We survey railway track for the network owner, and we want to stop sending people onto the line with tripods. I need a multirotor survey drone with a three-axis stabilised camera gimbal, about 60 aircraft a year. It carries our 100-megapixel camera: body 97 wide, 93 high and 102 long, 222 mm long with its lens and 104 mm hood, 1.45 kg, 12 V 10 W, two M4 threads in each side. Camera and gimbal together are the 3 kg payload. The camera has to look from 20 degrees up to straight down, turn 170 degrees to either side and stay level through 30 degrees of roll either way, all at 90 degrees a second.

It should hover for 15 minutes on no more than 1,100 W, because the van chargers can't keep up with more. They charge six-cell packs, 22.2 V. If one motor quits over the track, it must still come down under control. Crews work between trains, so a battery change has to take under a minute without tools, and the camera unit should come off in under five. Ready to fly, it has to fit a van bay 1,200 mm square and 700 high, and one person lifts it, so 11 kg at most. It lands on rough ground: allow for 3 g, and keep the lens 20 mm off level ground whichever way it points. We fly outdoors in dry weather only.

For making it we have machining, sheet metal, welding, plastic and metal printing, electronics assembly, and the usual outside suppliers for moulding, casting, extrusions, springs and finishing. Nobody here lays up composites.

**Design reasoning**

**What the brief turns into**

- Hover: 9 kg × 9.81 / 4 = 22 N at each of four corners. I design for 9 kg and treat 11 kg as the ceiling.
- Landing at 3 g: 280 N on the hull, enough for 9.5 kg, and 90 N on the camera mount. My later estimate of 9.65 kg makes the first 284 N.
- The 11 kg ceiling, less 3 kg payload, 2.1 kg of battery packs and 1.7 kg of motors and propellers, leaves about 4 kg for everything else. Skins must be thin, with tubes taking the bending.

**1. Eight rotors on four arms**

Four single rotors are simplest, but the aircraft can't balance after one stops. A flat ring of eight in the 1,200 mm bay gets 337 mm propellers with 20 mm gaps. That is 0.71 m² of disc, against 0.62 m² for four coaxial pairs of 444 mm. The ring would save about 7% of the ideal hover power, but needs eight arms and eight hull joints. I take the pairs, on a 600 mm square.

A pair gives 55 N at full thrust, so one rotor alone gives about 27.5 N against the 22 N needed. Its torque is then 0.6 × 22 / 27.5 = 0.48 N·m. The motor is rated at 0.4 and peaks at 0.6, so the pilot lands at once. In normal hover each motor needs 0.24 N·m.

**2. Two packs in one cassette**

Two 8 Ah packs hold 22.2 × 16 = 355 Wh. Using 80% at 1,100 W gives 15.5 minutes. A third pack adds 1.04 kg; power rises with mass to the power 1.5, to about 1,300 W, which breaks the charging limit. Eight motors at 22.5 A draw 180 A, or 90 A from each pack. A pack can give 8 × 15 = 120 A and has a 100 A fuse.

Strapped-in packs would mean handling live plugs at every change. Instead, a cassette slides in from the tail through a funnel, mates a touch-proof connector at its nose and is held by two squeeze latches. Pulling it isolates the aircraft.

**3. Nylon skins, carbon tube where it bends**

With no layup here, the hull is sintered PA12, 1.8 mm thick, with its bulkheads, battery guides and sockets printed in. At 60 a year that avoids a large mould with many cores. Hull and arms in one piece would be over 500 mm square, too big for common powder beds, so the arms are separate and bonded on.

Each arm hides a bought 20 × 18 mm carbon tube, seated 60 mm deep in the hull. Full thrust bends it by 55 N × 268 mm = 14.7 N·m at the arm's root; over a section modulus of 270 mm³ that is 55 MPa. The tube also carries the wires.

**4. Motor pods that draw out**

Two 4 mm aluminium seats and an 8 mm spine form a beam that slides into the arm's sleeve and is held by four M4 screws. The speed controllers sit on the spine's sides. A small aluminium cleat ties each motor to the spine, so that the motor doesn't swing on the seat's narrow tongue. At full thrust, 5,800 rpm, two blades pass at 193 Hz; I estimate the pod's first mode at 238 Hz, which is close and must be tested.

**5. Roll on an arc over the camera**

A roll motor behind the camera must stand outside the 98 mm that the camera's rear corner sweeps. It would hang beside the pan axis and need a counterweight. I use a horseshoe of two 2 mm aluminium 7075 arcs, running in eight V-groove bearings. It has more pieces, but its weight stays under the pan axis.

The torques below are for reaching 90 degrees a second in 0.1 s, with masses and radii of gyration estimated on the high side:

| Axis | Needed | Rated / peak | Drive |
|---|---|---|---|
| Pan | 3 kg × 0.10² m² × 15.7 rad/s² = 0.47 N·m | 0.5 / 1.0 | direct |
| Roll | 2.25 × 0.10² × 15.7 = 0.35 N·m | 0.9 / 1.8 | 248:18 teeth, sprung pinion |
| Tilt | 1.75 × 0.07² × 15.7 = 0.13 N·m | 0.5 / 1.0 | direct |

At roll's peak the teeth carry 1.8 / 0.155 = 12 N. At 3 g each of the four lower rollers carries about 17 N. Slots in the camera brackets set the balance, so the motors don't hold weight.

**6. A soft mount that can't drop the camera**

Eight silicone dampers of 3.6 N/mm sag 1 mm under 3 kg and put the mount at 16 Hz, well under the 60 Hz or so of a hovering rotor. At 3 g they stretch 3.1 mm; four posts catch the lower plate after 4 mm. A steel loop backs them up. Above them an aluminium dovetail wedge slides into a rail under the belly, with one lock screw.

**7. Legs tall enough for the lens**

The lens hood comes lowest when tilt and roll combine: 162 mm under the roll axis, which stands 188 mm up. That leaves 26 mm, or 22 mm with the dampers at their stop, before legs and skids flex. Fixed 25 × 23 mm carbon legs do this without actuators. With freely sliding skids, 140 N at 217 mm puts 30 N·m into a leg at its socket, or 70 MPa. The skid's offset also twists it by 7 N·m, so the tube is bonded and pinned.

**Wires**

- Each rotor has its own 30 A fuse and keyed plug on the power board.
- The flight controller has two 5 V supplies, fused apart from the payload's.
- A slip ring in the pan motor's hollow shaft avoids twisted cable. Roll and tilt use loops.

**Making, at 60 aircraft a year**

- Sintered PA12: hull, arms, pod shells, panels, battery case, leg fittings, radio housing, gimbal drum. Bonding faces are masked from paint.
- Laser-cut aluminium: motor seats, damper plates, cheeks; camera brackets are also bent.
- Milled aluminium: spines, rail, wedge, carriage, holders, arcs. The gear sector is milled, then hobbed.
- Turned aluminium: spacers and stub axle.
- Sawn and drilled aluminium bar: motor cleats.
- Routed laminate: deck.
- Electronics assembly: power, regulator and light boards.
- Bought: motors, propellers, controllers, packs, tubes, bearings, dampers, slip ring, connectors.

**Assembly and service**

1. Set the inserts in the hull; bond in the spars and arms.
2. Fit the power socket through the front hatch and slide the deck in from the tail; then fit boards and receivers through the roof hatches.
3. Build each pod on its spine, slide it into its sleeve, screw it and plug it in.
4. Screw on the rail. Slide the radio and antenna onto the right leg, bond on feet and sockets, and screw the legs to the hull.
5. Build the horseshoe. Screw the pan motor to the carriage, then close carriage and cheeks round the horseshoe. Add the slip ring, drum and dampers, then fit and balance the camera.
6. Slide on the gimbal, lock, plug and tether it. Close the panels, insert the battery and check which way each motor turns, with no propellers on. Then pull the battery, fit the propellers and put the battery back last, so that nobody handles a propeller on a live aircraft.

For service, a pod comes out after unplugging its leads under the front panel and removing four screws.

**Check against the brief**

| Target | Verdict |
|---|---|
| 3 kg payload | Not shown. 3 kg is the design load; camera, motors, dampers and controller alone take 2.1 kg. Add up the other gimbal pieces, weigh the unit, and lighten the gimbal if it passes 3 kg |
| 15 min hover, 1,100 W | Missed on paper, and still to be tested. 15.5 min if 9 kg hovers on 1,100 W: the ideal is 670 W, so propellers, motors and controllers must together reach 61%, to be worked out from their makers' data. My mass estimate is 9.65 kg, which would mean about 1,220 W and 14 min, a miss |
| 11 kg | Met as drawn: 9 kg design, 9.65 kg estimated, which leaves 1.35 kg for the changes below |
| 1,200 mm square, 700 high | Met: 1,054 mm square, 622 high |
| Camera angles | Met: 20 up to 90 down, ±170 pan, ±30 roll |
| 90 degrees a second | To be tested; pan has the least margin |
| Landing with one motor out | Thrust suffices at 9.65 kg: 23.7 N of about 27.5 N. That takes 0.52 N·m, over the rated 0.4, so work out how long the motor stands it; control to be tested |
| 3 g landing | Camera mount met on paper: 22.5 N × 57 mm / 24 mm³ = 53 MPa in an arm of the lower plate, against 276 MPa yield. Leg tubes not shown: on rough ground one leg can take all 284 N, about 142 MPa before its holes, to be compared with the tube maker's strength. Work out the skids likewise; skids, printed hull and leg fittings to be tested |
| 20 mm under the lens | To be tested. Standing, it is about 25 mm in the lowest pose, less a few millimetres as legs and skids flex; a 3 g landing takes more. Work out the standing flex first; if it leaves under 20 mm, the legs must be longer, for which the bay has 78 mm |
| Battery under 1 min, camera under 5 | To be timed; the battery needs no tools |
| Six-cell packs, 22.2 V | Met |
| Dry weather | Met; vents and motors are unsealed, so no rain |

A weak spot I accept: the horseshoe passes the leg antenna at an estimated 26 mm. One stays open: the legs and skids cross the picture when the camera looks out sideways. Please tell me which side views you need clear; the landing gear must change if it blocks them. One I don't accept: both packs share one connector, and if it fails in flight the aircraft falls.

**Next**

The model that follows doesn't have these changes yet, and both hold up its release.

1. Fit larger propellers and stronger motors: ideal power falls with diameter, so 1,100 W takes at least 444 × 1,220 / 1,100 = 492 mm, which the bay allows, but a motor left alone in its pair then needs 0.48 × 9.65 / 9 × 492 / 444 = 0.57 N·m, too near the present peak of 0.6. Work out the added weight, the pod's first mode and the motors' torque again, above all with one stopped, and check that a parked blade leaves the battery's way free.
2. Give each pack its own connector and leads to the power board, so that the aircraft can land on one pack: 1,220 / 22.2 = 55 A, under its 100 A fuse. This adds some weight and makes the cassette harder to push in. Work out how two power sockets and their leads fit in the nose beside the payload socket, and try how much push the cassette then takes.

design.py (build123d, millimetres) builds the pieces and their assembly, and ends with product, the parts list, where each made piece names the folder of its shop programs. Its other words: bodies: what moves as one, the first standing still; joins: how the copies of a body hold; joints: a tree, each at 0 in the pose drawn; after: joints that move first; holds_by: the pair that keeps a setting, or hand, or load; stops: copies that meet at the end of a range; couples: gears, screws, belts and cables; cables: drawn only; order: each copy with the way it comes from, and how far; show: about six seconds of the product at work; comes_out: pulls right out; limbs: a latch, tab or flap that bends as part of its piece; yearly: how many are made in a year; spec: the ratings, loads, sizes and flows of such a product; drives: what moves each axis; tools: tool points with their payload; balances: it walks, flies, swims or balances. Part 1 of 4:

FILE: design.py
"""Survey drone with eight coaxial rotors and a three-axis camera gimbal. x forward, y to the left, z up."""
import functools
import math

from build123d import *


X, Y, Z = Vector(1, 0, 0), Vector(0, 1, 0), Vector(0, 0, 1)
BASE = (Align.CENTER, Align.CENTER, Align.MIN)
CUT = Mode.SUBTRACT
SIDES = (-1, 1)  # right, left
CLEAR, FITTED = {2.5: 2.9, 3: 3.4, 4: 4.5}, 3.1  # clearance holes, and the close one in which an M3 locates a piece
PITCH = {2.5: 0.45, 3: 0.5, 4: 0.7, 6: 1}
INSERT_LENGTH = {2.5: 4, 3: 4, 4: 8}
SUNK_HEAD = 6.72  # ISO 10642 M3
LEAD_IN = 0.5
PRINT_PLAY, TUBE_PLAY = 0.3, 0.4  # between printed faces, and on the diameter of a printed socket

WALL = 1.8
BELLY, TAIL = 446, -178
HULL_ROWS = [  # x, crown z, crease y and z, chine y and z, belly y and z
    (TAIL, 549, 47, 542, 69, 520, 52, BELLY),
    (-150, 553, 57, 547, 84, 519, 55, BELLY),
    (-100, 559, 66, 551, 101, 514, 60, BELLY),
    (-45, 564, 72, 551, 110, 511, 62, BELLY),
    (10, 566, 75, 549, 113, 509, 62, BELLY),
    (60, 559, 73, 542, 110, 506, 60, BELLY),
    (94, 547, 67, 532, 99, 503, 56, BELLY),
    (116, 534, 61, 521, 85, 500, 46, 454),
    (138, 517, 53, 509, 66, 498, 35, 470),
    (152, 504, 42, 499, 48, 495, 29, 483),
    (161, 495, 18, 494, 21, 492, 13, 490),
]
CAP_ROWS = [
    (TAIL, 550, 48, 543, 70, 520, 52, BELLY),
    (-186, 550, 46, 542, 68, 520, 51, 448),
    (-193, 547, 41, 539, 62, 519, 46, 454),
    (-197, 539, 32, 532, 52, 516, 38, 464),
]
FRONT_PANEL = ((-10, 51), (110, 40))  # screws: x, y of the rear pair and of the front pair
REAR_PANEL = ((-148, 22), (-40, 45.5))
PANELS = (FRONT_PANEL, REAR_PANEL)
PANEL_T, PANEL_MARGIN, GASKET_T, GASKET_FREE, GASKET_W, RIM_T, SPOT_FACE = 1.8, 6, 0.7, 1, 3, 4.5, 0.3
BULKHEAD_X, BULKHEAD_T, BEAM_W, TAIL_WALL = 70, 2.4, 9, 3
LEG_BULKHEAD_XS, LEG_BEAM_W, LEG_PASSAGE = (-33, 1), 5, 12  # one on each side of the legs' bores
NOSE_WALL_X, NOSE_WALL_T, POWER_Z, POWER_PILOT = 127, 4, 483, (20, 10)
POWER_EAR_X, POWER_EAR_Y, POWER_EAR_Z, POWER_EAR_T = 104, 25, 491, 2  # under the front hatch
GUIDE_T, KERB_TOP, TOP_GUIDE_Y, GUIDE_RELIEF, FUNNEL = 1.6, 456, 42, 1, (10, 2)  # the battery's guides; the funnel's length and flare
INTAKE_AT, INTAKE_HEADING, INTAKE_SIZE = (111, 74, 482), 50, (34, 11)
STUB_AT, STUB_LEAN = (-66, 90, 464), 26  # control antennas
PAYLOAD_AT, PAYLOAD_BODY, PAYLOAD_NOSE, PAYLOAD_ELBOW = (104, 42, BELLY - 1), (15, 27), 12, (18, 28)  # push-pull size 2B, M15

# Deck and what stands on it
DECK_Z, DECK_T, DECK_X, DECK_W = 522, 2, (-146, 78), 92
DECK_SCREWS = [(sx * BULKHEAD_X, sy * 20) for sx in SIDES for sy in SIDES]
STANDOFF_L, STANDOFF_D = 6, 4.2
BOARD_PATTERN, BOARD_HOLE, FEED_HOLE, PIN_HOLE, LEAD_HOLE = 30.5, 3.2, 5, 1.9, 1.6
BOARD_HOLES = [(sx * BOARD_PATTERN / 2, sy * BOARD_PATTERN / 2) for sx in SIDES for sy in SIDES]
BOARD_Z = DECK_Z + STANDOFF_L
POWER_BOARD_X, POWER_BOARD = 36, (72, 76, 2)
ROTOR_SOCKET_XS, ROTOR_SOCKET_Y, ROTOR_PINS, ROTOR_LEAD_Y = (-24, -8, 8, 24), 24, 5, 47  # XT30
FEED_PADS, TERMINAL, RING_LUG = {"plus": (28, -7), "minus": (28, 7)}, (7.5, 6), (9, 1, 16)
BRANCH_YS = {"controller A": -14, "payload": -5.5, "gimbal": 5.5, "controller B": 14}
REGULATOR_X, REGULATOR_BOARD = -65, (64, 56, 1.6)
REGULATOR_FEED_X, REGULATOR_FEED_PITCH, REGULATOR_FEED_YS = 29.3, 4.8, {"controller A": -17.5, "payload": -5.5, "controller B": 14}
OUTLET_AT = (19.3, -8.5)  # of the front converter; the other three are turned by right angles
DAMPED_POST, CONTROLLER = 7, (44, 44, 12)
GNSS_X, GNSS = -122, (42, 13)
RECEIVER_AT, RECEIVER = (-17, 33), (28, 18, 6)

# Battery cassette
CASE_X, CASE_W, CASE_Z, CASE_WALL, CASE_PLAY = (TAIL, 92), 96, (451, 515), 1.6, 0.4
PACK, PACK_FRONT, SWELL_PAD, MONITOR, MONITOR_X = (195, 91, 27.5), 60, (150, 60, 6.5), (26, 60, 6), 76  # the pad crushes by 8% of the stack
PLUG_BACK, PLUG_FLANGE, PLUG_NOSE, PLUG_SCREW_Y, POLE_Y = (20, 20, 44), (3, 54, 24), (23, 34, 14), 21.5, 9
INLET_X, INLET_Z, INLET, PACK_PLUG, LEAD_D, LEAD_Y = -11, 11, (8, 9, 19), (10, 11, 21), 5, 38  # XT90
CAP_LIP, CAP_SCREW_X, GRIP, GRIP_HOOK = 12, -172, (20, 64, 32), 12
LATCH_ROOT_X, LATCH_Y, LATCH_T, LATCH_Z, LATCH_BARB, LATCH_PLAY, LATCH_SWING = -148, 58, 3, (497, 514), 1.5, 0.6, 5.2
LATCH_STOP = 2.6  # an arm's travel to the stop under it
BUTTON_X, BUTTON_Y, BUTTON_LOW, BUTTON_GAP = (-188, -179), 75, 502, 2

# Arms and pods: x runs out along the arm from the pod's centre, z along the rotor axis
POD_SPACING, POD_Z = 600, 530
FRONT_ARM, REAR_ARM = (42.5, 6), (136.5, 4.5)  # heading from the nose, dihedral
ARM_ROOT, ARM_END = -268, -34
SLEEVE = (20, 23)  # half width, half height
ARM_ROWS = [(ARM_ROOT, 19, 16), (-127, 17, 15.5), (-122, 17.3, 16.2), (-112, 19.6, 22), (-107, *SLEEVE), (ARM_END, *SLEEVE)]
ROOT_ROWS = [(-338, 31, 21), (-328, 30.5, 21), (-318, 29, 20.5), (-308, 26, 19.3), (-298, 22.8, 17.8), (-288, 20.5, 16.7), (-278, 19.4, 16.2), ARM_ROWS[0]]
SPAR_D, SPAR_BORE, SPAR_X, FAIRING_WALL = 20, 18, (-328, -126), 1.2
ARM_KEY, ARM_KEY_Y = (4.4, 3.2, 7), 15  # two cones clock an arm on the hull
SLEEVE_SCREW_XS = (-102, -47)
POD_R, POD_RIM_R, POD_H, POD_WALL = 31, 29.2, 42, 1.2
SHELL_SCREW_X, SEAT_SCREW_X, SPIGOT_END = -38.5, -75, -43
SPINE_X, SPINE_T, SPINE_H = (-108, 7), 8, 26
SEAT_D, SEAT_W, SEAT_T, SEAT_SLOT, SEAT_SLOT_Y = 44, 14, 4, (10, 4.5), 16
SEAT_FLAT = 14.5  # three flats on the seat's head leave room for the driver and save weight
SEAT_TOP = SPINE_H / 2 + SEAT_T
SPINE_WINDOWS = [(-88.5, 13), (-61, 13), (-19, 24)]  # centre, length
SPINE_HOLES = [(x, 4, 12.5) for x in SLEEVE_SCREW_XS] + [(x, 3, 9.5) for x in (SEAT_SCREW_X, SHELL_SCREW_X)]  # x, thread, depth
CLEAT_L, CLEAT_T, CLEAT_H = 26, 8, 10  # flat bar that ties a motor to the spine's side
CLEAT_SCREW_Z, CLEAT_HOLE = 7.5, 3.6  # coarse clearance
CLEAT_Y, CLEAT_Z = -(SPINE_T + CLEAT_T) / 2, (SPINE_H - CLEAT_H) / 2
ESC_X, ESC = -75, (42, 21, 7)
LENS_SIZE, LENS_PROUD = (25, 8), 2
LIGHT_Y, LIGHT_BOARD, LIGHT_PAD_X = 22, (26, 11, 1), -10.5

# Rotors
MOTOR_PCD = 25  # four M3, the usual motor base
BELL_D, BELL_TOP, HUB_Z, STUD_TOP = 52, 33, 46, 75  # above the motor's base
HUB_D, HUB_T, PROP_WASHER = 20, 10, (18, 1.6)
BLADE_ROWS = [  # radius, leading edge, trailing edge, blade angle, thickness
    (6, 6, -6, 8, 7), (18, 8, -7, 22, 6.5), (35, 14, -10, 25, 5.5), (52, 19, -18, 21, 4.8), (72, 21, -22, 17, 4.2),
    (100, 21, -21, 13.5, 3.6), (130, 19, -18, 11, 3), (165, 14, -13, 9, 2.3), (195, 9, -10, 7.5, 1.7), (213, 5, -8, 7, 1.3), (222, 0, -7, 7, 0.9),
]
PROP_ANGLES = (54, 28, 129, 151, 62, 27, 102, 145)  # from the arm: upper and lower of each pod

# Landing gear: z runs up the leg from the skid's axis, x forward
FOOT_X, TRACK, SKID_X = -108, 636, (-222, 242)
SPLAY, RAKE = 27.5, 10
LEG_D, LEG_BORE, LEG_Z = 25, 23, (10, 534)
SKID_D, SKID_BORE, SKID_CAP = 12, 10, (18, 27)
TEE_D, TEE_H, TEE_SLEEVE, TEE_BLEND = 30, 51, (17.6, 56), 20
TEE_KEY = (4, 5)  # width and height of the key that sets the skid's heading
SOCKET_Z, FLANGE_T, LEG_PLAY = (475, 508), 6, 0.2
LEG_PIN_ANGLE, LEG_PIN_Z, LEG_PIN_R = 32, 489, 22
SOCKET_SCREWS = [(x, s * y) for x, y in ((-20, 6), (29, 10)) for s in SIDES]
RADIO_X, RADIO_Z, RADIO_T, RADIO_WALL = (-105, -14.5), (226, 348), 22, 1.6
COLLAR_D, RADIO_COLLARS, ANTENNA_COLLAR = 31, ((218, 252), (314, 348)), (203, 216)
LUG_Y, LUG_W, ANTENNA_LUG = 19.5, 12, 60
RADIO_PLUG_Z, RADIO_LOOP_Z, LEG_HOLE, LEG_HOLE_Z, AERIAL_X = 282, 333, 8, 290, -42
LID_SCREWS = [(x, z) for x in (RADIO_X[0] + 5, RADIO_X[1] - 5) for z in (RADIO_Z[0] + 5, RADIO_Z[1] - 5)]
VIDEO_X, VIDEO_Z = (-84, -38), (252, 322)  # the transmitter's shielded module
VIDEO_SCREWS = [(x, z) for x in (-91, -31) for z in (243, 331)]
VIDEO_SOCKET_X, RADIO_NOZZLE = (-102, -96), 12
ANTENNA_HEADING, ANTENNA_REACH, ANTENNA_LEAN, BLADE_LEAN, BLADE_SEAT = 28, 57, -17, 24, 13

# Gimbal mount
PAN_X, PAN_ANGLE, GIMBAL_Z = 16, -3, 188
TILT_DROP = 10  # the tilt axis hangs under the roll axis, which balances the horseshoe
RAIL, RAIL_GAP, GROOVE_MOUTH, GROOVE_DEPTH, DOVETAIL, WEDGE_PLAY = (70, 56, 10), 3, 28, 6, 60, 0.2
RAIL_SCREWS = [(sx * 27, sy * 23) for sx in SIDES for sy in SIDES]
WEDGE_L, WEDGE_H, STOP_X, STOP_PIN, STOP_HOLE = 56, RAIL_GAP + GROOVE_DEPTH - 0.3, 21, (3, 8), 3.03
ENTRY_L, GROOVE_FLARE, NOSE_TAPER, NOSE_RAMP, RAMP_ANGLE = 10, 2, 2.5, 2.5, 30  # what leads the wedge into the rail
STOP_SLOT, STOP_MOUTH, RAIL_WINDOW = (5, 4.2), 9, (-7, 44, 20)
LOCK_X, LOCK_Z, LOCK_SCREW, NOTCH_Y, NOTCH_W = 10, 3.5, (4, 20), 11, 8
WEDGE_SCREWS = [(sx * 18, sy * 8.5) for sx in SIDES for sy in SIDES]
PLATE_T, PLATE_HUB, PLATE_ARM, PLATE_RIM = 3, 50, 16, 18
DAMPER_D, DAMPER_H, DAMPER_R, DAMPER_NECK, DAMPER_SPREAD = 23, 16, 57, 10, 19
PLATE_R, PLATE_ARMS = DAMPER_R + PLATE_RIM / 2, (45, 135, 225, 315)
DAMPER_ANGLES = [a + s * DAMPER_SPREAD for a in PLATE_ARMS for s in SIDES]
POST_HOLE, POST_DROP, POST_WASHER = 9, 4, (12, 3.2, 1)  # anti-drop posts
DRUM_D, DRUM_Z, DRUM_WALL = 152, (378, 430), 1.2
DRUM_ANGLES, TETHER_ANGLE, TETHER_LOOP = (82, 172, 262, 352), 187, 11
SLIP_RING, SLIP_FLANGE, SLIP_CAP, SLIP_SCREW_Y, SLIP_SHAFT = (12.5, 23), 1.5, 9, 9.5, 8.2
UPPER_PLATE_Z = BELLY - RAIL[2] - RAIL_GAP - PLATE_T
LOWER_PLATE_Z = UPPER_PLATE_Z - DAMPER_H - PLATE_T

# Gimbal: the origin is where the pan and roll axes cross
GIMBAL_MOTOR_D, GIMBAL_MOTOR_H, GIMBAL_PCD, CABLE_BORE = 84, 26, 30, 13
CARRIAGE_TOP = LOWER_PLATE_Z - GIMBAL_MOTOR_H - GIMBAL_Z
CHEEK_T = 3
ARC_R, ARC_INNER_R, ARC_T, ARC_GAP = 160, 125, 2, 30
ARC_MID_R = (ARC_R + ARC_INNER_R) / 2
ARC_HOLE, ARC_HOLE_ANGLES = 7, (37, 53, 62, 70, 82)  # two rows of lightening holes, from the top
SPACER_D, SPACER_THREAD, SPACER_ANGLES, SECTOR_ANGLES = 7, 10, (15, 50, 130, 165), (62, 90, 118)
ROLL_STOP_ANGLES, ROLL_STOP = (40, 140), (6, 3.2, 5)  # orange sleeves, which meet the front cheek just past the range
ROLLER_D, ROLLER_W, ROLLER_GROOVE, ROLLER_COLLAR, ROLLER_SPREAD = 13, 6, 1.2, (6, 4.1, 1), 14  # V624 bearings, 90 degree groove
ROLLER_HOLES, ARC_BEVEL = (4.6, 4.6, 4.1, 4.1), 0.6  # the lower rollers carry, the upper ones are set against the arcs
ROLLER_GAP, ROLLER_RIDE = ARC_GAP + ARC_T - ROLLER_W, ROLLER_D / 2 - ROLLER_GROOVE + ARC_T / 2 - ARC_BEVEL
CARRIAGE, CARRIAGE_SCREW_Y, CARRIAGE_THREAD = (ROLLER_GAP + 2 * (ROLLER_W + ROLLER_COLLAR[2]), 60, 8), 22, 8.5
LOOM_BORE, GROMMET_BORE, ROLL_PILOT, GIMBAL_SOCKET_PITCH = 16, 8, 12, 11
MODULE, PINION_TEETH, SECTOR_TEETH, BACKLASH = 1.25, 18, 248, 0.1
SECTOR_T, SECTOR_INNER_R, SECTOR_SPAN = 4, 137, 51
PINION_W, PINION_L, PINION_HUB, ROLL_SHAFT, PINION_BORE = 4, 11, 14, 5, 5.02
PINION_Z = MODULE * (PINION_TEETH + SECTOR_TEETH) / 2
BRACKET_Y, BRACKET_T, BRACKET_H, BRACKET_WEB_X, BRACKET_FOOT_X, BRACKET_NOSE = 85, 3, 70, -19, -54, (14, 30)
BRACKET_BEND, BRACKET_WINDOW, BRACKET_SLOT, BALANCE = 4, (10, 46, 4.5), (13, 10), (9, 16)  # the slots' travel along x and z
HOLDER_Y = BRACKET_Y + GIMBAL_MOTOR_H
HOLDER, HOLDER_SCREW_Z, HOLDER_THREAD = (ARC_GAP, 64, 10), 25, 9
IDLER_BEARING = (15, 24, 5)  # 6802
BEARING_SEAT, SEAT_DEPTH, SEAT_LEAD_IN, JOURNAL = 24.02, 6, 0.4, 14.97  # slip fits, set with retaining compound
AXLE_FLANGE, AXLE_SHANK, AXLE_BORE = (38, 6), 17.5, 12
CAMERA_X, CAMERA_W, CAMERA_H, LENS_Z = (-84, 18), 97, 93, -3
CAMERA_Y = -13  # the camera sits to the right, which balances the tilt motor
AXLE_SHOULDER = GIMBAL_MOTOR_H + CAMERA_Y
CAMERA_SCREWS = [(-45, s * 20) for s in SIDES]  # M4 in the camera's sides
LENS_D, HOOD_D, HOOD_X = 88, 104, (96, 138)
LENS_MOUNT = (58, 6)  # M58 x 0.75
FINDER_X, FINDER_W, FINDER_H = (-20, 34), 56, 44
CAMERA_TOP, CAMERA_SOCKET_X, GYRO_X, GYRO = LENS_Z + CAMERA_H / 2, -70, -62, (24, 24, 9)


def polar(r, angle):
    return r * math.cos(math.radians(angle)), r * math.sin(math.radians(angle))


def bolt_circle(d):
    return [polar(d / 2, 45 + 90 * k) for k in range(4)]


def facing(at, along):
    """A place whose z points along."""
    return Location(Plane(at, z_dir=along))


def spot(place, *point):
    return (place * Pos(*point)).position


def way(place, along):
    return spot(place, *along) - place.position


FLIP = Rot(180, 0, 0)
PODS = [Pos(sx * POD_SPACING / 2, sy * POD_SPACING / 2, POD_Z) * Rot(0, 0, sy * heading) * Rot(0, -dihedral, 0)
        for sx, sy, (heading, dihedral) in ((1, -1, FRONT_ARM), (1, 1, FRONT_ARM), (-1, 1, REAR_ARM), (-1, -1, REAR_ARM))]
UNITS = [pod * turn for pod in PODS for turn in (Location(), FLIP)]  # upper and lower half of each pod
MOTORS = [unit * Pos(0, 0, SEAT_TOP) for unit in UNITS]
LEGS = [Pos(FOOT_X, s * TRACK / 2, SKID_CAP[0] / 2) * Rot(s * SPLAY, 0, 0) * Rot(0, RAKE, 0) for s in SIDES]
RADIO = LEGS[0]
LUGS = [RADIO * Rot(0, 0, turn) * Pos(0, LUG_Y, sum(ends) / 2) for ends, turn in zip((*RADIO_COLLARS, ANTENNA_COLLAR), (0, 0, ANTENNA_LUG))]
ANTENNA_ARM = Pos(spot(RADIO, 0, 0, ANTENNA_COLLAR[0] + 4)) * Rot(0, 0, ANTENNA_HEADING) * Rot(0, ANTENNA_LEAN, 0)
BLADE = ANTENNA_ARM * Pos(ANTENNA_REACH, 0, 0) * Rot(0, BLADE_LEAN, 0) * Pos(BLADE_SEAT, 0, -4)
LEG_PINS = [Rot(0, 0, s * LEG_PIN_ANGLE) * facing((LEG_PIN_R, 0, LEG_PIN_Z), X) for s in SIDES]  # on a leg
STUBS = [Pos(STUB_AT[0], s * STUB_AT[1], STUB_AT[2]) * Rot(180 + s * STUB_LEAN, 0, 0) for s in SIDES]
GIMBAL = Pos(PAN_X, 0, GIMBAL_Z) * Rot(0, 0, PAN_ANGLE)
CRADLE = GIMBAL * Pos(0, 0, -TILT_DROP)
CAMERA_PLACE = CRADLE * Pos(0, CAMERA_Y, 0)
CASSETTE_NOSE, CASE_MID = Pos(CASE_X[1], 0, POWER_Z), sum(CASE_Z) / 2
ACROSS = Location(Plane.YZ)  # lays a plate across the gimbal
ROLLER_SPOTS = [polar(r, 90 + s * ROLLER_SPREAD) for r in (ARC_R + ROLLER_RIDE, ARC_INNER_R - ROLLER_RIDE) for s in SIDES]
HOLDER_SPOTS = [(sy * (HOLDER_Y + HOLDER[2] / 2), sz * HOLDER_SCREW_Z - TILT_DROP) for sy in SIDES for sz in SIDES]
ARC_SCREWS = [polar(ARC_MID_R, a) for a in SPACER_ANGLES] + HOLDER_SPOTS
SECTOR_SCREWS = [polar(ARC_MID_R, a) for a in SECTOR_ANGLES]
ROLL_STOPS = [polar(ARC_MID_R, a) for a in ROLL_STOP_ANGLES]
SHORT_MOTOR_SCREWS, LONG_MOTOR_SCREWS = bolt_circle(MOTOR_PCD)[:2], bolt_circle(MOTOR_PCD)[2:]  # the long ones pass the cleat
BRACKET_SCREWS = [polar(GIMBAL_PCD / 2, a) for a in (-90, 0, 90)]
POSTS, DRUM_SCREWS, TETHER_AT = [polar(DAMPER_R, a) for a in PLATE_ARMS], [polar(DAMPER_R, a) for a in DRUM_ANGLES], polar(DAMPER_R, TETHER_ANGLE)
ROTOR_SOCKETS = [Rot(0, 0, turn) * Pos(x, ROTOR_SOCKET_Y) for turn in (0, 180) for x in ROTOR_SOCKET_XS]  # on the power board


# ---- Features that many pieces use

def rod(at, along, d, length, mode=Mode.ADD):
    with Locations(facing(at, along)):
        Cylinder(d / 2, length, align=BASE, mode=mode)


def hole(at, along, d, depth, lead_in=0.0):
    rod(at, along, d, depth, CUT)
    if lead_in:
        with Locations(facing(at, along)):
            Cone(d / 2 + lead_in, d / 2, lead_in, align=BASE, mode=CUT)


def countersunk(at, along, depth):
    hole(at, along, CLEAR[3], depth, (SUNK_HEAD - CLEAR[3]) / 2)


def tapped(at, along, d, depth):
    """A blind thread, drilled three pitches deeper."""
    hole(at, along, d, depth)
    hole(at, along, d - PITCH[d], depth + 3 * PITCH[d])


def block(xs, ys, zs, mode=Mode.ADD):
    with Locations(tuple(sum(r) / 2 for r in (xs, ys, zs))):
        Box(*(abs(b - a) for a, b in (xs, ys, zs)), mode=mode)


def both(width):
    return -width / 2, width / 2


def turned(*points, mode=Mode.ADD):
    """Revolves an outline of (radius, z) about z."""
    with BuildSketch(Plane.XZ) as outline:
        with BuildLine():
            Polyline(*points, close=True)
        make_face()
    revolve(outline.sketch, Axis.Z, mode=mode)


def tube(d, bore, length):
    with BuildPart() as p:
        Cylinder(d / 2, length, align=BASE)
        Cylinder(bore / 2, length, align=BASE, mode=CUT)
    return p.part


# ---- Hull

def even(rows, count):
    """Rows at even steps, on curves that pass through the given ones and never overshoot them."""
    steps = [math.hypot(b[0] - a[0], max(abs(v - u) for u, v in zip(a[1:], b[1:]))) for a, b in zip(rows, rows[1:])]
    rates = [[(v - u) / h for u, v in zip(a, b)] for a, b, h in zip(rows, rows[1:], steps)]
    slopes = [rates[0], *([2 * p * q / (p + q) if p * q > 0 else 0 for p, q in zip(a, b)] for a, b in zip(rates, rates[1:])), rates[-1]]
    out = []
    for i in range(count):
        s, k = i * sum(steps) / (count - 1), 0
        while k < len(steps) - 1 and s > steps[k]:
            s, k = s - steps[k], k + 1
        t, h = s / steps[k], steps[k]
        out.append([(1 + 2 * t) * (1 - t) ** 2 * a + t * (1 - t) ** 2 * h * p + t * t * (3 - 2 * t) * b + t * t * (t - 1) * h * q
                    for a, b, p, q in zip(rows[k], rows[k + 1], slopes[k], slopes[k + 1])])
    return out


def inside(rows, wall):
    """The rows of the room behind a wall."""
    out = []
    for k, row in enumerate(rows):
        a, b = rows[max(k - 1, 0)], rows[min(k + 1, len(rows) - 1)]
        rate = [(v - u) / (b[0] - a[0]) for u, v in zip(a, b)]
        new = [row[0], row[1] - wall * math.hypot(1, rate[1])]
        for i, (ny, nz) in ((2, (0.65, 0.8)), (4, (1.1, 0)), (6, (0.35, -1))):
            step = wall * math.hypot(1, ny * rate[i] + nz * rate[i + 1])
            new += [row[i] - ny * step, row[i + 1] - nz * step]
        out.append(new)
    return out


def hull_section(x, crown, crease_y, crease_z, chine_y, chine_z, belly_y, belly_z):
    """A flat crown between two creases, full shoulders down to the chine, full sides and a flat belly."""
    def bowed(a, b, bulge):
        return Edge.make_three_point_arc(a, (a + b) / 2 + X.cross(b - a) * bulge, b)

    roof = [Vector(x, crease_y * u, crown - (crown - crease_z) * (0.4 * u ** 2 + 0.6 * u ** 4)) for u in (k / 4 for k in range(-4, 5))]
    chine, belly = ([Vector(x, s * y, z) for s in SIDES] for y, z in ((chine_y, chine_z), (belly_y, belly_z)))
    shoulder, side = 0.09, 0.003 * (chine_y - belly_y)
    return Wire([Edge.make_spline(roof, parameters=list(range(9))), bowed(roof[-1], chine[1], shoulder), bowed(chine[1], belly[1], side),
                 Edge.make_line(belly[1], belly[0]), bowed(belly[0], chine[0], side), bowed(chine[0], roof[0], shoulder)])


def lofted(rows):
    return Solid.make_loft([hull_section(*row) for row in rows])


@functools.cache
def skin(drop=0.0):
    """The hull's outer body; lowered, it gives the layers under the roof."""
    return Pos(0, 0, -drop) * skin() if drop else lofted(even(HULL_ROWS, 30))


@functools.cache
def room(wall=WALL):
    rows = inside(even(HULL_ROWS, 30), wall)[:-3]
    rows[0][0] += wall
    return lofted(rows)


def arm_section(x, half_w, half_h, wall=0.0):
    """An octagon with round corners."""
    w, h = half_w - wall, half_h - wall
    with BuildSketch(Plane.YZ.offset(x)) as section:
        with BuildLine():
            quarter = [(w, 0.3 * h), (0.66 * w, h)]
            half = quarter + [(-y, z) for y, z in quarter[::-1]]
            Polyline(*half, *[(-y, -z) for y, z in half], close=True)
        make_face()
        fillet(section.vertices(), 6.5 - wall)
    return section.sketch.face()


def arm_body(rows, wall=0.0, ruled=True):
    return Solid.make_loft([arm_section(*row, wall).outer_wire() for row in rows], ruled)


def panel_screws(panel):
    return [(x, s * y) for x, y in panel for s in SIDES]


@functools.cache
def panel_prism(panel, grow, round_screws=0.0):
    """The panel's outline, grown, as an upright prism through the roof; it may keep clear of the screws."""
    (x0, y0), (x1, y1) = panel
    edge = PANEL_MARGIN + grow
    with BuildPart() as p:
        with BuildSketch(Plane.XY.offset(DECK_Z + DECK_T + 1)) as outline:
            with BuildLine():
                for s in SIDES:
                    ThreePointArc((x0 - edge, s * (y0 + edge)), ((x0 + x1) / 2, s * ((y0 + y1) / 2 + edge + 1.5)), (x1 + edge, s * (y1 + edge)))
                for x, y in ((x0 - edge, y0 + edge), (x1 + edge, y1 + edge)):
                    Line((x, -y), (x, y))
            make_face()
            if round_screws:
                with Locations(*panel_screws(panel)):
                    Circle(round_screws, mode=CUT)
            else:
                fillet(outline.vertices(), edge + 1)
        extrude(amount=50, dir=Z)
    return p.part


def panel_layer(prism, top, bottom):
    """What lies in the prism between two depths under the roof."""
    return (prism & skin(top)) - skin(bottom)


@functools.cache
def panel_seats(panel):
    """Where the screw heads bear, square to the roof."""
    hits = [max(skin().find_intersection_points(Axis((x, y, 0), Z)), key=lambda hit: hit[0].Z) for x, y in panel_screws(panel)]
    return [facing(point - normal * SPOT_FACE, normal) for point, normal in hits]


def make_panel(panel):
    with BuildPart() as p:
        add(panel_layer(panel_prism(panel, 0), 0, PANEL_T))
        for seat in panel_seats(panel):
            hole(seat.position, way(seat, Z), 5.2, 2)
            hole(seat.position, way(seat, -Z), CLEAR[2.5], 3)
    return p.part


def make_front_panel():
    return make_panel(FRONT_PANEL)


def make_rear_panel():
    return make_panel(REAR_PANEL)


def hatch(panel):
    return panel_prism(panel, -7, 9.5)


def make_gasket(panel):  # foam tape, which the panel squeezes
    with BuildPart() as p:
        add(panel_layer(panel_prism(panel, -6.5 + GASKET_W, 9 - GASKET_W) - panel_prism(panel, -6.5, 9), PANEL_T + GASKET_T - GASKET_FREE, PANEL_T + GASKET_T))
    return p.part


def socket_flange(z):
    with BuildSketch(Plane.XY.offset(z)) as outline:
        with Locations((8, 0)):
            Ellipse(39, 18.5)
    return outline.sketch


@functools.cache
def hull_frames():
    """Bulkheads, spar and leg sockets, the battery's guides and the nose wall."""
    half, roof, bay = CASE_W / 2 + CASE_PLAY, CASE_Z[1] + CASE_PLAY, (TAIL, CASE_X[1])
    with BuildPart() as p:
        for x, beam in [(s * BULKHEAD_X, BEAM_W) for s in SIDES] + [(x, LEG_BEAM_W) for x in LEG_BULKHEAD_XS]:
            block((x - BULKHEAD_T / 2, x + BULKHEAD_T / 2), both(220), (BELLY, DECK_Z))
            block((x - beam / 2, x + beam / 2), both(220), (CASE_Z[1], DECK_Z))
        for pod in PODS:
            rod(spot(pod, SPAR_X[0] - 1.5, 0, 0), way(pod, X), SPAR_D + 5, 50)
        for leg in LEGS:
            rod(spot(leg, 0, 0, SOCKET_Z[1]), way(leg, Z), LEG_D + 8, LEG_Z[1] - SOCKET_Z[1] + 2)
        with BuildSketch(Plane.YZ.offset(TAIL)):  # the frames stand back from the guides, so that the battery can't butt on them
            with Locations((0, (BELLY - 10 + roof + GUIDE_RELIEF) / 2)):
                RectangleRounded(2 * (half + GUIDE_RELIEF), roof + GUIDE_RELIEF - BELLY + 10, 3)
        extrude(amount=bay[1] - bay[0], mode=CUT)
        block((TAIL, TAIL + TAIL_WALL), both(220), (LATCH_Z[0] - 8, DECK_Z - 0.5))  # the battery's latches catch here
        for s in SIDES:  # the battery slides on ribs, which also carry the payload, between two kerbs and under two top guides
            x, y = PAN_X + s * RAIL_SCREWS[-1][0], s * RAIL_SCREWS[-1][1]
            block(bay, (y - 1.5, y + 1.5), (BELLY, CASE_Z[0]))
            block((x - 4.5, x + 4.5), both(220), (BELLY, CASE_Z[0] - 0.3))
            block(bay, (s * half, s * (half + GUIDE_T)), (BELLY, KERB_TOP))
            block((TAIL, BULKHEAD_X), (s * TOP_GUIDE_Y, s * (TOP_GUIDE_Y + GUIDE_T)), (roof, DECK_Z - 0.5))
            block((POWER_EAR_X - 4, NOSE_WALL_X), (s * (POWER_EAR_Y - 4), s * (POWER_EAR_Y + 4)), (POWER_EAR_Z - 6, POWER_EAR_Z))
        for x in LEG_BULKHEAD_XS:  # ties across the belly
            block((x - 3, x + 3), both(220), (BELLY, CASE_Z[0] - 0.3))
        block((NOSE_WALL_X, NOSE_WALL_X + NOSE_WALL_T), both(2 * POWER_EAR_Y + 8), (BELLY, POWER_EAR_Z + POWER_EAR_T))
    return p.part & room(WALL / 2)


def stepped_bore(d, depth, passage, further):
    """A socket for a tube, with a lead-in, a shoulder and a passage behind it."""
    with BuildPart() as p:
        turned((0, 0), (d / 2 + 1, 0), (d / 2, 1), (d / 2, depth), (passage / 2, depth), (passage / 2, depth + further), (0, depth + further))
    return p.part


def hull_pads():
    """What stands out of the skin: arm roots, and pads for legs and antennas."""
    root = arm_body(ROOT_ROWS, ruled=False)
    pads = [pod * root for pod in PODS]
    pads += [Solid.extrude(leg * socket_flange(SOCKET_Z[1]).face(), way(leg, Z) * 28) for leg in LEGS]
    return pads + [Solid.make_cylinder(5.5, 12, Plane(stub.position, z_dir=way(stub, -Z))) for stub in STUBS]


def hull_bosses():
    eye_x, eye_y = PAN_X + TETHER_AT[0] + TETHER_LOOP / 2, TETHER_AT[1]
    with BuildPart() as p:
        for leg in LEGS:
            for x, y in SOCKET_SCREWS:
                rod(spot(leg, x, y, SOCKET_Z[1] + 1), way(leg, Z), 9.5, 10)
        rod(PAYLOAD_AT, Z, PAYLOAD_BODY[0] + 7, 13)
        with BuildSketch(Plane.YZ.offset(eye_x)):  # the eye for the gimbal's tether
            with Locations((eye_y, BELLY - 4.5)):
                Circle(6)
                Circle(2, mode=CUT)
        extrude(amount=2.5, both=True)
    return p.part


def arm_keys(play=0.0, deeper=0.0):
    """Two cones beside the spar; with play, their pockets."""
    root, tip, length = ARM_KEY
    with BuildPart() as p:
        with Locations(*[facing((ARM_ROOT, s * ARM_KEY_Y, 0), -X) for s in SIDES]):
            Cone(root / 2 + play, tip / 2 + play, length + deeper, align=BASE)
    return p.part


def hull_holes():
    with BuildPart() as p:
        for panel in PANELS:
            for seat in panel_seats(panel):
                rod(seat.position, way(seat, -Z), 3.5, 7.3)
        for pod in PODS:
            with Locations(pod * facing((ARM_ROOT, 0, 0), -X)):
                add(stepped_bore(SPAR_D + TUBE_PLAY, ARM_ROOT - SPAR_X[0], SPAR_BORE, 4))
            add(pod * arm_keys(0.05, 0.5))
        for leg in LEGS:
            with Locations(leg * Pos(0, 0, SOCKET_Z[1])):
                add(stepped_bore(LEG_D + LEG_PLAY, LEG_Z[1] - SOCKET_Z[1], LEG_PASSAGE, 4))
            for x, y in SOCKET_SCREWS:
                rod(spot(leg, x, y, SOCKET_Z[1]), way(leg, Z), 5, INSERT_LENGTH[4] + 1.5)
        for stub in STUBS:
            rod(stub.position, way(stub, -Z), 6.5, 15)
        for x, y in DECK_SCREWS:
            rod((x, y, DECK_Z), -Z, 4, DECK_Z - CASE_Z[1])
        for x, y in RAIL_SCREWS:
            rod((PAN_X + x, y, BELLY - 1), Z, 4, CASE_Z[0] - BELLY + 1)
        for s in SIDES:
            rod((POWER_EAR_X, s * POWER_EAR_Y, POWER_EAR_Z), -Z, 4, 6)
        block((NOSE_WALL_X - 1, NOSE_WALL_X + NOSE_WALL_T + 1), both(POWER_PILOT[0] + PRINT_PLAY), [POWER_Z + z for z in both(POWER_PILOT[1] + PRINT_PLAY)])
        rod(PAYLOAD_AT, Z, PAYLOAD_BODY[0] + PRINT_PLAY, 18)
        for x, grow in ((TAIL, FUNNEL[1]), (TAIL + FUNNEL[0], 0)):  # a funnel leads the battery onto its guides
            with BuildSketch(Plane.YZ.offset(x)):
                with Locations((0, CASE_MID + CASE_PLAY / 2)):
                    Rectangle(CASE_W + 2 * (CASE_PLAY + grow), CASE_Z[1] - CASE_Z[0] + CASE_PLAY + 2 * grow)
        loft(ruled=True)
        mouth = (TAIL - 1, TAIL + TAIL_WALL + 0.5)  # takes the deck and the battery's latches
        block(mouth, both(DECK_W + 2), (DECK_Z - 0.5, BOARD_Z + 1))
        block(mouth, both(2 * LATCH_Y + 2 * CASE_PLAY), (LATCH_Z[0] - 1, LATCH_Z[1] + 1))
        for s in SIDES:  # air enters beside the nose
            x, y, z = INTAKE_AT
            with BuildSketch(Plane((x, s * y, z), x_dir=(*polar(1, s * (INTAKE_HEADING - 90)), 0), z_dir=(*polar(1, s * INTAKE_HEADING), 0))):
                SlotOverall(*INTAKE_SIZE)
            extrude(amount=10, both=True)
        with BuildSketch(Plane.XY.offset(BELLY - 1)):  # and leaves under the tail
            with Locations(*[(-145, y) for y in (-42, -33, -14, -7, 0, 7, 14, 33, 42)]):
                SlotOverall(40, 4)
        extrude(amount=WALL + 2)
    return p.part


def make_fuselage():
    with BuildPart() as p:
        add([skin(), *hull_pads()], clean=False)
        add(room(), clean=False, mode=CUT)
        add([hull_frames(), hull_bosses(), *[panel_layer(panel_prism(panel, 2), 1, RIM_T) for panel in PANELS]], clean=False)
        add([panel_prism(panel, 0.3) - skin(PANEL_T + GASKET_T) for panel in PANELS], clean=False, mode=CUT)
        add([hatch(panel) for panel in PANELS], clean=False, mode=CUT)
        posts = [Solid.make_cylinder(3.8, 8.5, Plane(seat.position, z_dir=way(seat, -Z))) for panel in PANELS for seat in panel_seats(panel)]
        add(Compound(posts) & skin(PANEL_T), clean=False)
        add(hull_holes(), clean=False, mode=CUT)
    return p.part


def make_deck():
    with BuildPart() as p:
        with BuildSketch() as outline:
            with BuildLine():
                half = [(DECK_X[0], 25), (-84, 33), (-40, DECK_W / 2), (0, DECK_W / 2), (DECK_X[1], 30)]
                Polyline(*half, *[(x, -y) for x, y in half[::-1]], close=True)
            make_face()
            fillet(outline.vertices(), 6)
            with Locations(*DECK_SCREWS):
                Circle(CLEAR[3] / 2, mode=CUT)
            with Locations((POWER_BOARD_X, 0), (REGULATOR_X, 0)):
                with Locations(*BOARD_HOLES):
                    Circle(STANDOFF_D / 2, mode=CUT)
                RectangleRounded(20, 28, 5, mode=CUT)
            with Locations((-13, 0)):
                RectangleRounded(44, 36, 5, mode=CUT)
        extrude(amount=DECK_T)
    return p.part


def board(size, *holes):
    """A bare circuit board; holes are (diameter, places)."""
    with BuildPart() as p:
        with BuildSketch():
            RectangleRounded(*size[:2], 2)
            for d, places in holes:
                with Locations(*places):
                    Circle(d / 2, mode=CUT)
        extrude(amount=size[2])
    return p.part


def make_power_board():
    pins = [tuple(spot(socket, s * ROTOR_PINS / 2, 0))[:2] for socket in ROTOR_SOCKETS for s in SIDES]
    return board(POWER_BOARD, (BOARD_HOLE, BOARD_HOLES), (FEED_HOLE, FEED_PADS.values()), (PIN_HOLE, pins))


def make_regulator_board():
    feeds = [(REGULATOR_FEED_X, y + s * REGULATOR_FEED_PITCH / 2) for y in REGULATOR_FEED_YS.values() for s in SIDES]
    return board(REGULATOR_BOARD, (BOARD_HOLE, BOARD_HOLES), (LEAD_HOLE, feeds))


def make_feed_terminal():  # soldered in before the board is fitted
    d, height = TERMINAL
    with BuildPart() as p:
        Cylinder(d / 2, height, align=BASE)
        rod((0, 0, 0), -Z, FEED_HOLE - 0.1, POWER_BOARD[2] + 0.5)
        hole((0, 0, height), -Z, 4, height - 0.5)
    return p.part


def make_ring_lug():
    d, thick, length = RING_LUG
    with BuildPart() as p:
        with BuildSketch():
            with Locations((2, 0)):
                SlotCenterToCenter(4, d)
            Circle(2.15, mode=CUT)
        extrude(amount=thick)
        rod((6, 0, 3.5), X, 7.5, length - 6)
    return p.part


def keyed_nose(width):
    """Where the XT30 plug and socket mate; two cut corners key it."""
    with BuildPart() as p:
        block(both(width), (7, 14), (0.8, 4.6))
        chamfer(p.edges().filter_by(Axis.Y).group_by(Axis.X)[0], 1.2)
    return p.part


def make_rotor_socket():
    with BuildPart() as p:
        block(both(10), (-1.5, 7), (0, 5.2))
        add(keyed_nose(8.8))
        for s in SIDES:
            rod((s * ROTOR_PINS / 2, 0, 0), -Z, 1.7, POWER_BOARD[2] + 1)
    return p.part


def make_rotor_plug():
    with BuildPart() as p:
        block(both(10.2), (7, ROTOR_LEAD_Y - ROTOR_SOCKET_Y), (0.1, 5.3))
        add(keyed_nose(8.76), mode=CUT)
    return p.part


def make_light_board():
    return board(LIGHT_BOARD)


def cased(size, sockets=()):
    """A bought electronic unit; sockets are (x, y, turn) in its sides."""
    with BuildPart() as p:
        Box(*size, align=BASE)
        fillet(p.edges().filter_by(Axis.Z), 2)
        chamfer(p.edges().group_by(Axis.Z)[-1], 0.6)
        for x, y, turn in sockets:
            with Locations(Pos(x, y, size[2] / 2) * Rot(0, 0, turn)):
                Box(2, 7, 3.2, mode=CUT)
    return p.part


def make_flight_controller():
    half = CONTROLLER[0] / 2
    with BuildPart() as p:
        add(cased(CONTROLLER, [(x, s * half, 90) for x in (-5, 5) for s in SIDES] + [(-half, y, 0) for y in (-16, -8, 0, 8, 16)] + [(half, s * 16, 0) for s in SIDES]))
        for x, y in BOARD_HOLES:
            hole((x, y, 0), Z, CLEAR[3], 3)
            hole((x, y, 3), Z, 7, CONTROLLER[2])
    return p.part


def make_damped_post():
    with BuildPart() as p:
        turned((0, -7), (1.5, -7), (1.5, 0), (3, 0), (3, 2), (2.5, 3.5), (3, 5), (3, DAMPED_POST), (0, DAMPED_POST))
        hole((0, 0, DAMPED_POST), -Z, 3, 6)
    return p.part


def make_gnss():
    with BuildPart() as p:
        Cylinder(GNSS[0] / 2, GNSS[1], align=BASE)
        fillet(p.edges().sort_by(Axis.Z)[-1], 4)
    return p.part


def make_antenna_socket():  # SMA bulkhead
    with BuildPart() as p:
        turned((0, -10), (3.2, -10), (3.2, 0), (4.5, 0), (4.5, 3), (3.175, 3), (3.175, 9), (0, 9))
    return p.part


def make_stub_antenna():
    with BuildPart() as p:
        turned((0, 9.5), (3.175, 9.5), (3.175, 4), (4.2, 4), (4.2, 11), (3.8, 12), (3.8, 20), (2.5, 21.5), (0, 21.5))
    return p.part


def make_payload_socket():
    (d, length), nose = PAYLOAD_BODY, PAYLOAD_NOSE / 2
    with BuildPart() as p:
        turned((0, length), (d / 2, length), (d / 2, 0), (9, 0), (9, -1.8), (nose, -1.8), (nose, 10), (0, 10))
    return p.part


def make_payload_plug():
    r, nose, (drop, reach) = PAYLOAD_BODY[0] / 2, PAYLOAD_NOSE / 2 + 0.02, PAYLOAD_ELBOW
    with BuildPart() as p:
        turned((0, 10), (nose, 10), (nose, -1.8), (r, -1.8), (r, -drop - r + 1), (r - 1, -drop - r), (0, -drop - r))
        rod((0, 0, -drop), -Y, 12, reach)
    return p.part


# ---- Battery

def make_battery_case():
    with BuildPart() as p:
        block(CASE_X, both(CASE_W), CASE_Z)
        chamfer(p.edges().group_by(Axis.X)[-1], 1)
        chamfer(p.edges().filter_by(Axis.X).group_by(Axis.Z)[-1], 0.6)
        block((CASE_X[0], CASE_X[1] - CASE_WALL), both(CASE_W - 2 * CASE_WALL), (CASE_Z[0] + CASE_WALL, CASE_Z[1] - CASE_WALL), CUT)
        with BuildSketch(Plane.XZ):  # cooling windows, and one through which fingers reach the packs' plugs
            with Locations(*[(x, CASE_MID) for x in (-90, -31, 28)]):
                RectangleRounded(52, 44, 8)
            with Locations((MONITOR_X, CASE_MID)):
                RectangleRounded(23, 46, 3)
        extrude(amount=CASE_W, both=True, mode=CUT)
        with BuildSketch(Plane.XY.offset(CASE_Z[1] - CASE_WALL)):
            with Locations(*[(x, 0) for x in (-112, -32, 48)]):
                RectangleRounded(70, 68, 10)
        extrude(amount=CASE_WALL, mode=CUT)
        catch, inner = TAIL + TAIL_WALL + LATCH_PLAY, LATCH_Y - LATCH_T
        with BuildSketch(Plane.XY.offset(LATCH_Z[0])) as latches:  # squeezed, their barbs leave the tail wall
            with BuildLine():
                Polyline((LATCH_ROOT_X + 14, CASE_W / 2), (LATCH_ROOT_X, LATCH_Y), (catch + 9, LATCH_Y), (catch + 1, LATCH_Y + CASE_PLAY + LATCH_BARB),
                         (catch, LATCH_Y + CASE_PLAY + LATCH_BARB), (catch, LATCH_Y), (BUTTON_X[1], LATCH_Y), (BUTTON_X[1], BUTTON_Y), (BUTTON_X[0], BUTTON_Y),
                         (BUTTON_X[0], inner), (LATCH_ROOT_X - 2, inner), (LATCH_ROOT_X, inner - 2), (LATCH_ROOT_X, CASE_W / 2), close=True)
            make_face()
            mirror(about=Plane.XZ)
        extrude(latches.sketch, LATCH_Z[1] - LATCH_Z[0], dir=Z)
        for s in SIDES:
            block((BUTTON_X[0], BUTTON_X[1]), (s * (LATCH_Y - LATCH_T), s * BUTTON_Y), (LATCH_Z[0], BUTTON_LOW), CUT)
            block((CASE_X[0] + 1, CASE_X[0] + 4), (s * CASE_W / 2, s * (inner - LATCH_STOP)), LATCH_Z)  # a square stop under each arm
            block((PACK_FRONT, PACK_FRONT + 2), (s * (LEAD_Y + 4), s * (CASE_W / 2 - 1)), (CASE_Z[0] + 1, CASE_Z[1] - 1))  # the packs stop here
            hole((CAP_SCREW_X, s * CASE_W / 2, CASE_MID), Y * -s, CLEAR[3], CASE_WALL)
            rod((CASE_X[1], s * PLUG_SCREW_Y, POWER_Z), -X, 8, 5.5)
            hole((CASE_X[1], s * PLUG_SCREW_Y, POWER_Z), -X, 4, 5.5)
        block((CASE_X[1] - CASE_WALL, CASE_X[1]), both(PLUG_BACK[1] + PRINT_PLAY), [POWER_Z + z for z in both(PLUG_BACK[2] + PRINT_PLAY)], CUT)
    return p.part


def make_battery_cap():
    lip = (CASE_W / 2 - CASE_WALL - PRINT_PLAY, (CASE_Z[1] - CASE_Z[0]) / 2 - CASE_WALL - PRINT_PLAY)
    hollow = [(CAP_ROWS[0][0] - WALL, *inside(CAP_ROWS, WALL)[0][1:]), *inside(CAP_ROWS, WALL)[1:3]]
    back, (depth, width, height) = CAP_ROWS[-1][0], GRIP
    floor, grip_z = hollow[-1][0] + depth, CASE_MID - height / 2 + GRIP_HOOK / 2
    relief = inside(CAP_ROWS, 2 * WALL)[-1][1:]
    with BuildPart() as p:
        add(lofted(even(CAP_ROWS, 7)))
        add([lofted(hollow), lofted([(hollow[-1][0] + 1, *relief), (back + WALL, *relief)])], mode=CUT)
        with Locations((CASE_X[0], 0, CASE_MID)):  # a lip enters the case
            Box(CAP_LIP, 2 * lip[0], 2 * lip[1], align=(Align.MIN, Align.CENTER, Align.CENTER))
            chamfer(p.edges().group_by(Axis.X)[-1], LEAD_IN)
            with Locations((CAP_LIP / 2 - 2, 0, 0)):
                Box(CAP_LIP + 6, 2 * (lip[0] - WALL), 2 * (lip[1] - WALL), mode=CUT)
        for start, length, grow, rise, mode in ((back + 1, floor + CASE_WALL - back - 1, CASE_WALL, 0, Mode.ADD), (hollow[-1][0], depth, 0, 0, CUT), (back, depth, 0, GRIP_HOOK, CUT)):
            with BuildSketch(Plane.YZ.offset(start)):  # a pocket with a hook for the fingers that draw the cassette
                with Locations((0, grip_z + (height - rise) / 2)):
                    RectangleRounded(width + 2 * grow, height - rise + 2 * grow, 5 + grow)
            extrude(amount=length, mode=mode)
        for s in SIDES:  # notches for the latch buttons
            block((BUTTON_X[0] - BUTTON_GAP, CASE_X[0]), (s * (LATCH_Y - LATCH_T - 5), s * BUTTON_Y), (BUTTON_LOW - 0.6, LATCH_Z[1] + 0.6), CUT)
            block((CASE_X[0] - WALL - 0.5, CASE_X[0]), (s * (LATCH_Y - LATCH_T - 5), s * (LATCH_Y + 0.6)), (LATCH_Z[0] - 0.6, BUTTON_LOW), CUT)
        for s in SIDES:  # bosses for its two screws, and ribs that keep the packs forward
            rod((CAP_SCREW_X, s * (lip[0] + PRINT_PLAY), CASE_MID), Y * -s, 8, 5.5)
            hole((CAP_SCREW_X, s * (lip[0] + PRINT_PLAY), CASE_MID), Y * -s, 4, 5.5)
            block((floor + 1, PACK_FRONT - PACK[0] - LEAD_IN), (s * 22, s * 24), (grip_z, grip_z + height - 6))
    return p.part


def make_pack():  # six pouch cells in a sleeve
    with BuildPart() as p:
        Box(*PACK, align=BASE)
        fillet(p.edges().filter_by(Axis.X), 3)
    return p.part


def make_swell_pad():
    with BuildPart() as p:
        Box(*SWELL_PAD)
    return p.part


def power_nose(start, end, play=0.0):
    """Where the battery's connector mates; two cut corners key it."""
    with BuildPart() as p:
        block((start, end), both(PLUG_NOSE[1] + 2 * play), both(PLUG_NOSE[2] + 2 * play))
        chamfer(p.edges().filter_by(Axis.X).group_by(Axis.Z)[-1], 2.5)
    return p.part

def make_power_plug():  # the live half: all its contacts lie deep in the nose
    tip = PLUG_NOSE[0]
    with BuildPart() as p:
        add(power_nose(0, tip))
        chamfer(p.edges().group_by(Axis.X)[-1], 0.8)
        block((0, PLUG_FLANGE[0]), both(PLUG_FLANGE[1]), both(PLUG_FLANGE[2]))
        block((-PLUG_BACK[0], 0), both(PLUG_BACK[1]), both(PLUG_BACK[2]))
        block((tip - 12, tip), both(2.2), both(8.2), CUT)  # signal contacts
        for s in SIDES:
            hole((tip, s * POLE_Y, 0), -X, 6.1, 14, LEAD_IN)
            hole((0, s * PLUG_SCREW_Y, 0), X, CLEAR[3], PLUG_FLANGE[0])
            with Locations((INLET_X, s * (PLUG_BACK[1] - INLET[1]) / 2, s * INLET_Z)):
                Box(*INLET, mode=CUT)
    return p.part


def make_pack_plug():
    with BuildPart() as p:
        block(both(PACK_PLUG[0]), (0, PACK_PLUG[1]), both(PACK_PLUG[2]))
        block(both(INLET[0] + 0.04), (-INLET[1], 0), both(INLET[2]))
    return p.part


def make_power_socket():  # the dead half: its pins stand in a shroud
    floor, ear_x, ear_z = CASE_X[1] + PLUG_NOSE[0] + LEAD_IN - NOSE_WALL_X, POWER_EAR_X - NOSE_WALL_X, POWER_EAR_Z - POWER_Z
    mouth = floor - 12.5
    with BuildPart() as p:
        block((mouth, 0), both(40), both(2 * (ear_z + POWER_EAR_T)))
        add(power_nose(mouth, floor, PRINT_PLAY), mode=CUT)
        chamfer(p.faces().sort_by(Axis.X)[0].inner_wires()[0].edges(), 1.2)
        block((0, 3), both(POWER_PILOT[0]), both(POWER_PILOT[1]))
        block((floor - 8, floor), both(2), both(8))  # signal contacts
        for s in SIDES:
            rod((floor, s * POLE_Y, 0), -X, 6, 11)
            block((ear_x - 4, ear_x + 10), (s * 20, s * (POWER_EAR_Y + 4)), (ear_z, ear_z + POWER_EAR_T))
            hole((ear_x, s * POWER_EAR_Y, ear_z), Z, CLEAR[3], POWER_EAR_T)
    return p.part


# ---- Arms and pods

def make_arm():  # bonded to the hull over a spar, as the printer can't take both in one piece
    with BuildPart() as p:
        add(arm_body(ARM_ROWS))
        add(arm_body([(ARM_ROOT + 8, *ARM_ROWS[0][1:]), (SPAR_X[1] - 14, *ARM_ROWS[1][1:])], FAIRING_WALL), mode=CUT)
        add(arm_body([(-123, *ARM_ROWS[1][1:]), (-111, 19.6, 21.6), (-106, *SLEEVE), (ARM_END, *SLEEVE)], WALL), mode=CUT)
        hole((ARM_ROOT, 0, 0), X, SPAR_D + TUBE_PLAY, SPAR_X[1] - ARM_ROOT, 1)
        hole((SPAR_X[1], 0, 0), X, SPAR_BORE, 5)
        with BuildSketch(Plane.XZ) as pads:  # the motor seats slide in between two pads
            with BuildLine():
                Polyline((SPINE_X[0], SEAT_TOP + PRINT_PLAY), (SPIGOT_END - 1.3, SEAT_TOP + PRINT_PLAY), (SPIGOT_END - PRINT_PLAY, SEAT_TOP + 1.3),
                         (SPIGOT_END - PRINT_PLAY, SLEEVE[1] - 1), (SPINE_X[0], SLEEVE[1] - 1.5), close=True)
            make_face()
            mirror(about=Plane.XZ)
        extrude(pads.sketch, 4.5, both=True)
        with BuildSketch(Plane.XZ) as webs:  # webs lead the load from the pads to the spar
            with BuildLine():
                Polyline((SPAR_X[1], SPAR_D / 2 + 1), (SPINE_X[0] - PRINT_PLAY, SEAT_TOP - 3), (SPINE_X[0] - PRINT_PLAY, SEAT_TOP + 1), (SPINE_X[0] + 1, SEAT_TOP + 1),
                         (SPINE_X[0] + 1, SLEEVE[1] - 2), (SPINE_X[0] - 3, SLEEVE[1] - 2.5), (SPAR_X[1] + 4, ARM_ROWS[1][2] - 0.5), (SPAR_X[1], ARM_ROWS[1][2] - 1), close=True)
            make_face()
            mirror(about=Plane.XZ)
        extrude(webs.sketch, 2, both=True)
        add(arm_keys())
        for x in SLEEVE_SCREW_XS:
            hole((x, 0, SLEEVE[1]), -Z, CLEAR[4], 2 * SLEEVE[1])
    return p.part


def barrel(wall):
    with BuildPart() as p:
        with BuildSketch(Plane.XZ):
            with BuildLine():
                Bezier((POD_R - wall, 0), (POD_R - wall, POD_H / 2), (POD_RIM_R - wall, POD_H))
                Polyline((POD_RIM_R - wall, POD_H), (0, POD_H), (0, 0), (POD_R - wall, 0))
            make_face()
        revolve(axis=Axis.Z)
    return p.part


def make_pod_shell():
    """Half a pod; turned over, it is the other half."""
    with BuildPart() as p:
        add(arm_body([(ARM_END + PRINT_PLAY, *SLEEVE), (-12, *SLEEVE)]))
        add(arm_body([(SPIGOT_END, SLEEVE[0] - 0.4, SLEEVE[1] - 0.4), (SPIGOT_END + 1, *SLEEVE), (ARM_END + PRINT_PLAY, *SLEEVE)], WALL + PRINT_PLAY))
        split(bisect_by=Plane.XY)
        add(barrel(0))
        add(barrel(POD_WALL), mode=CUT)
        add(arm_body([(SPIGOT_END, SLEEVE[0], SEAT_TOP + WALL + 1.6), (0, SLEEVE[0], SEAT_TOP + WALL + 1.6)], WALL + 1.6), mode=CUT)
        block((SPIGOT_END, 0), both(SEAT_W + 0.6), (0, SEAT_TOP), CUT)
        countersunk((SHELL_SCREW_X, 0, SLEEVE[1] - WALL - PRINT_PLAY), -Z, 6)
        with BuildSketch(Plane.XZ.rotated((0, 0, 8))):  # a lip inside the seam
            lip = POD_R - POD_WALL - PRINT_PLAY
            with BuildLine():
                Polyline((lip - 1.1, -2), (lip - 0.4, -2), (lip, -1.4), (lip, PRINT_PLAY), (lip + 0.7, PRINT_PLAY), (lip + 0.7, 4), (lip - 1.1, 2), close=True)
            make_face()
        revolve(axis=Axis.Z, revolution_arc=42)
        with BuildSketch(Plane.XZ):
            SlotOverall(LENS_SIZE[0] + 0.3, LENS_SIZE[1] + 0.3)
        extrude(amount=POD_R + 1, both=True, mode=CUT)
    return p.part


def make_light_lens():
    with BuildPart() as flange:
        with BuildSketch(Plane.XZ.offset(-LIGHT_Y - LIGHT_BOARD[2])):
            RectangleRounded(LIGHT_BOARD[0] + 2, LIGHT_BOARD[1] + 1, 3)
        extrude(amount=-10)
        Cylinder(POD_R - POD_WALL - 0.15, 20, mode=Mode.INTERSECT)
    with BuildPart() as p:
        with BuildSketch(Plane.XZ.offset(-LIGHT_Y - LIGHT_BOARD[2])):
            SlotOverall(*LENS_SIZE)
        extrude(amount=-12)
        Sphere(POD_R + LENS_PROUD, mode=Mode.INTERSECT)
        add(flange.part)
        block(both(23.6), (0, LIGHT_Y + LIGHT_BOARD[2] + 2.2), both(8.6), CUT)  # room for the lamps
    return p.part


def spine_outline():
    with BuildSketch() as outline:
        with Locations((sum(SPINE_X) / 2, 0)):
            RectangleRounded(SPINE_X[1] - SPINE_X[0], SPINE_H, 2)
        for x, length in SPINE_WINDOWS:
            with Locations((x, 0)):
                RectangleRounded(length, SPINE_H - 8, 3.5, mode=CUT)
    return outline.sketch


def make_spine():
    """Lies in x and z of the pod; drawn flat."""
    with BuildPart() as p:
        extrude(spine_outline(), SPINE_T)
        for x, d, depth in SPINE_HOLES:
            hole((x, SPINE_H / 2, SPINE_T / 2), -Y, d - PITCH[d], SPINE_H)
            for s in SIDES:
                hole((x, s * SPINE_H / 2, SPINE_T / 2), Y * -s, d, depth)
        for s in SIDES:  # for the cleats
            hole((0, s * CLEAT_SCREW_Z, 0), Z, 3, SPINE_T)
    return p.part


def make_motor_cleat():
    """Two of a motor's screws hold it under the seat, and a screw from the side clamps it to the spine."""
    with BuildPart() as p:
        Box(CLEAT_L, CLEAT_T, CLEAT_H)
        for x, y in LONG_MOTOR_SCREWS:
            hole((x, y - CLEAT_Y, CLEAT_H / 2), -Z, FITTED, CLEAT_H)
        hole((0, CLEAT_T / 2, CLEAT_SCREW_Z - CLEAT_Z), -Y, CLEAT_HOLE, CLEAT_T)
    return p.part
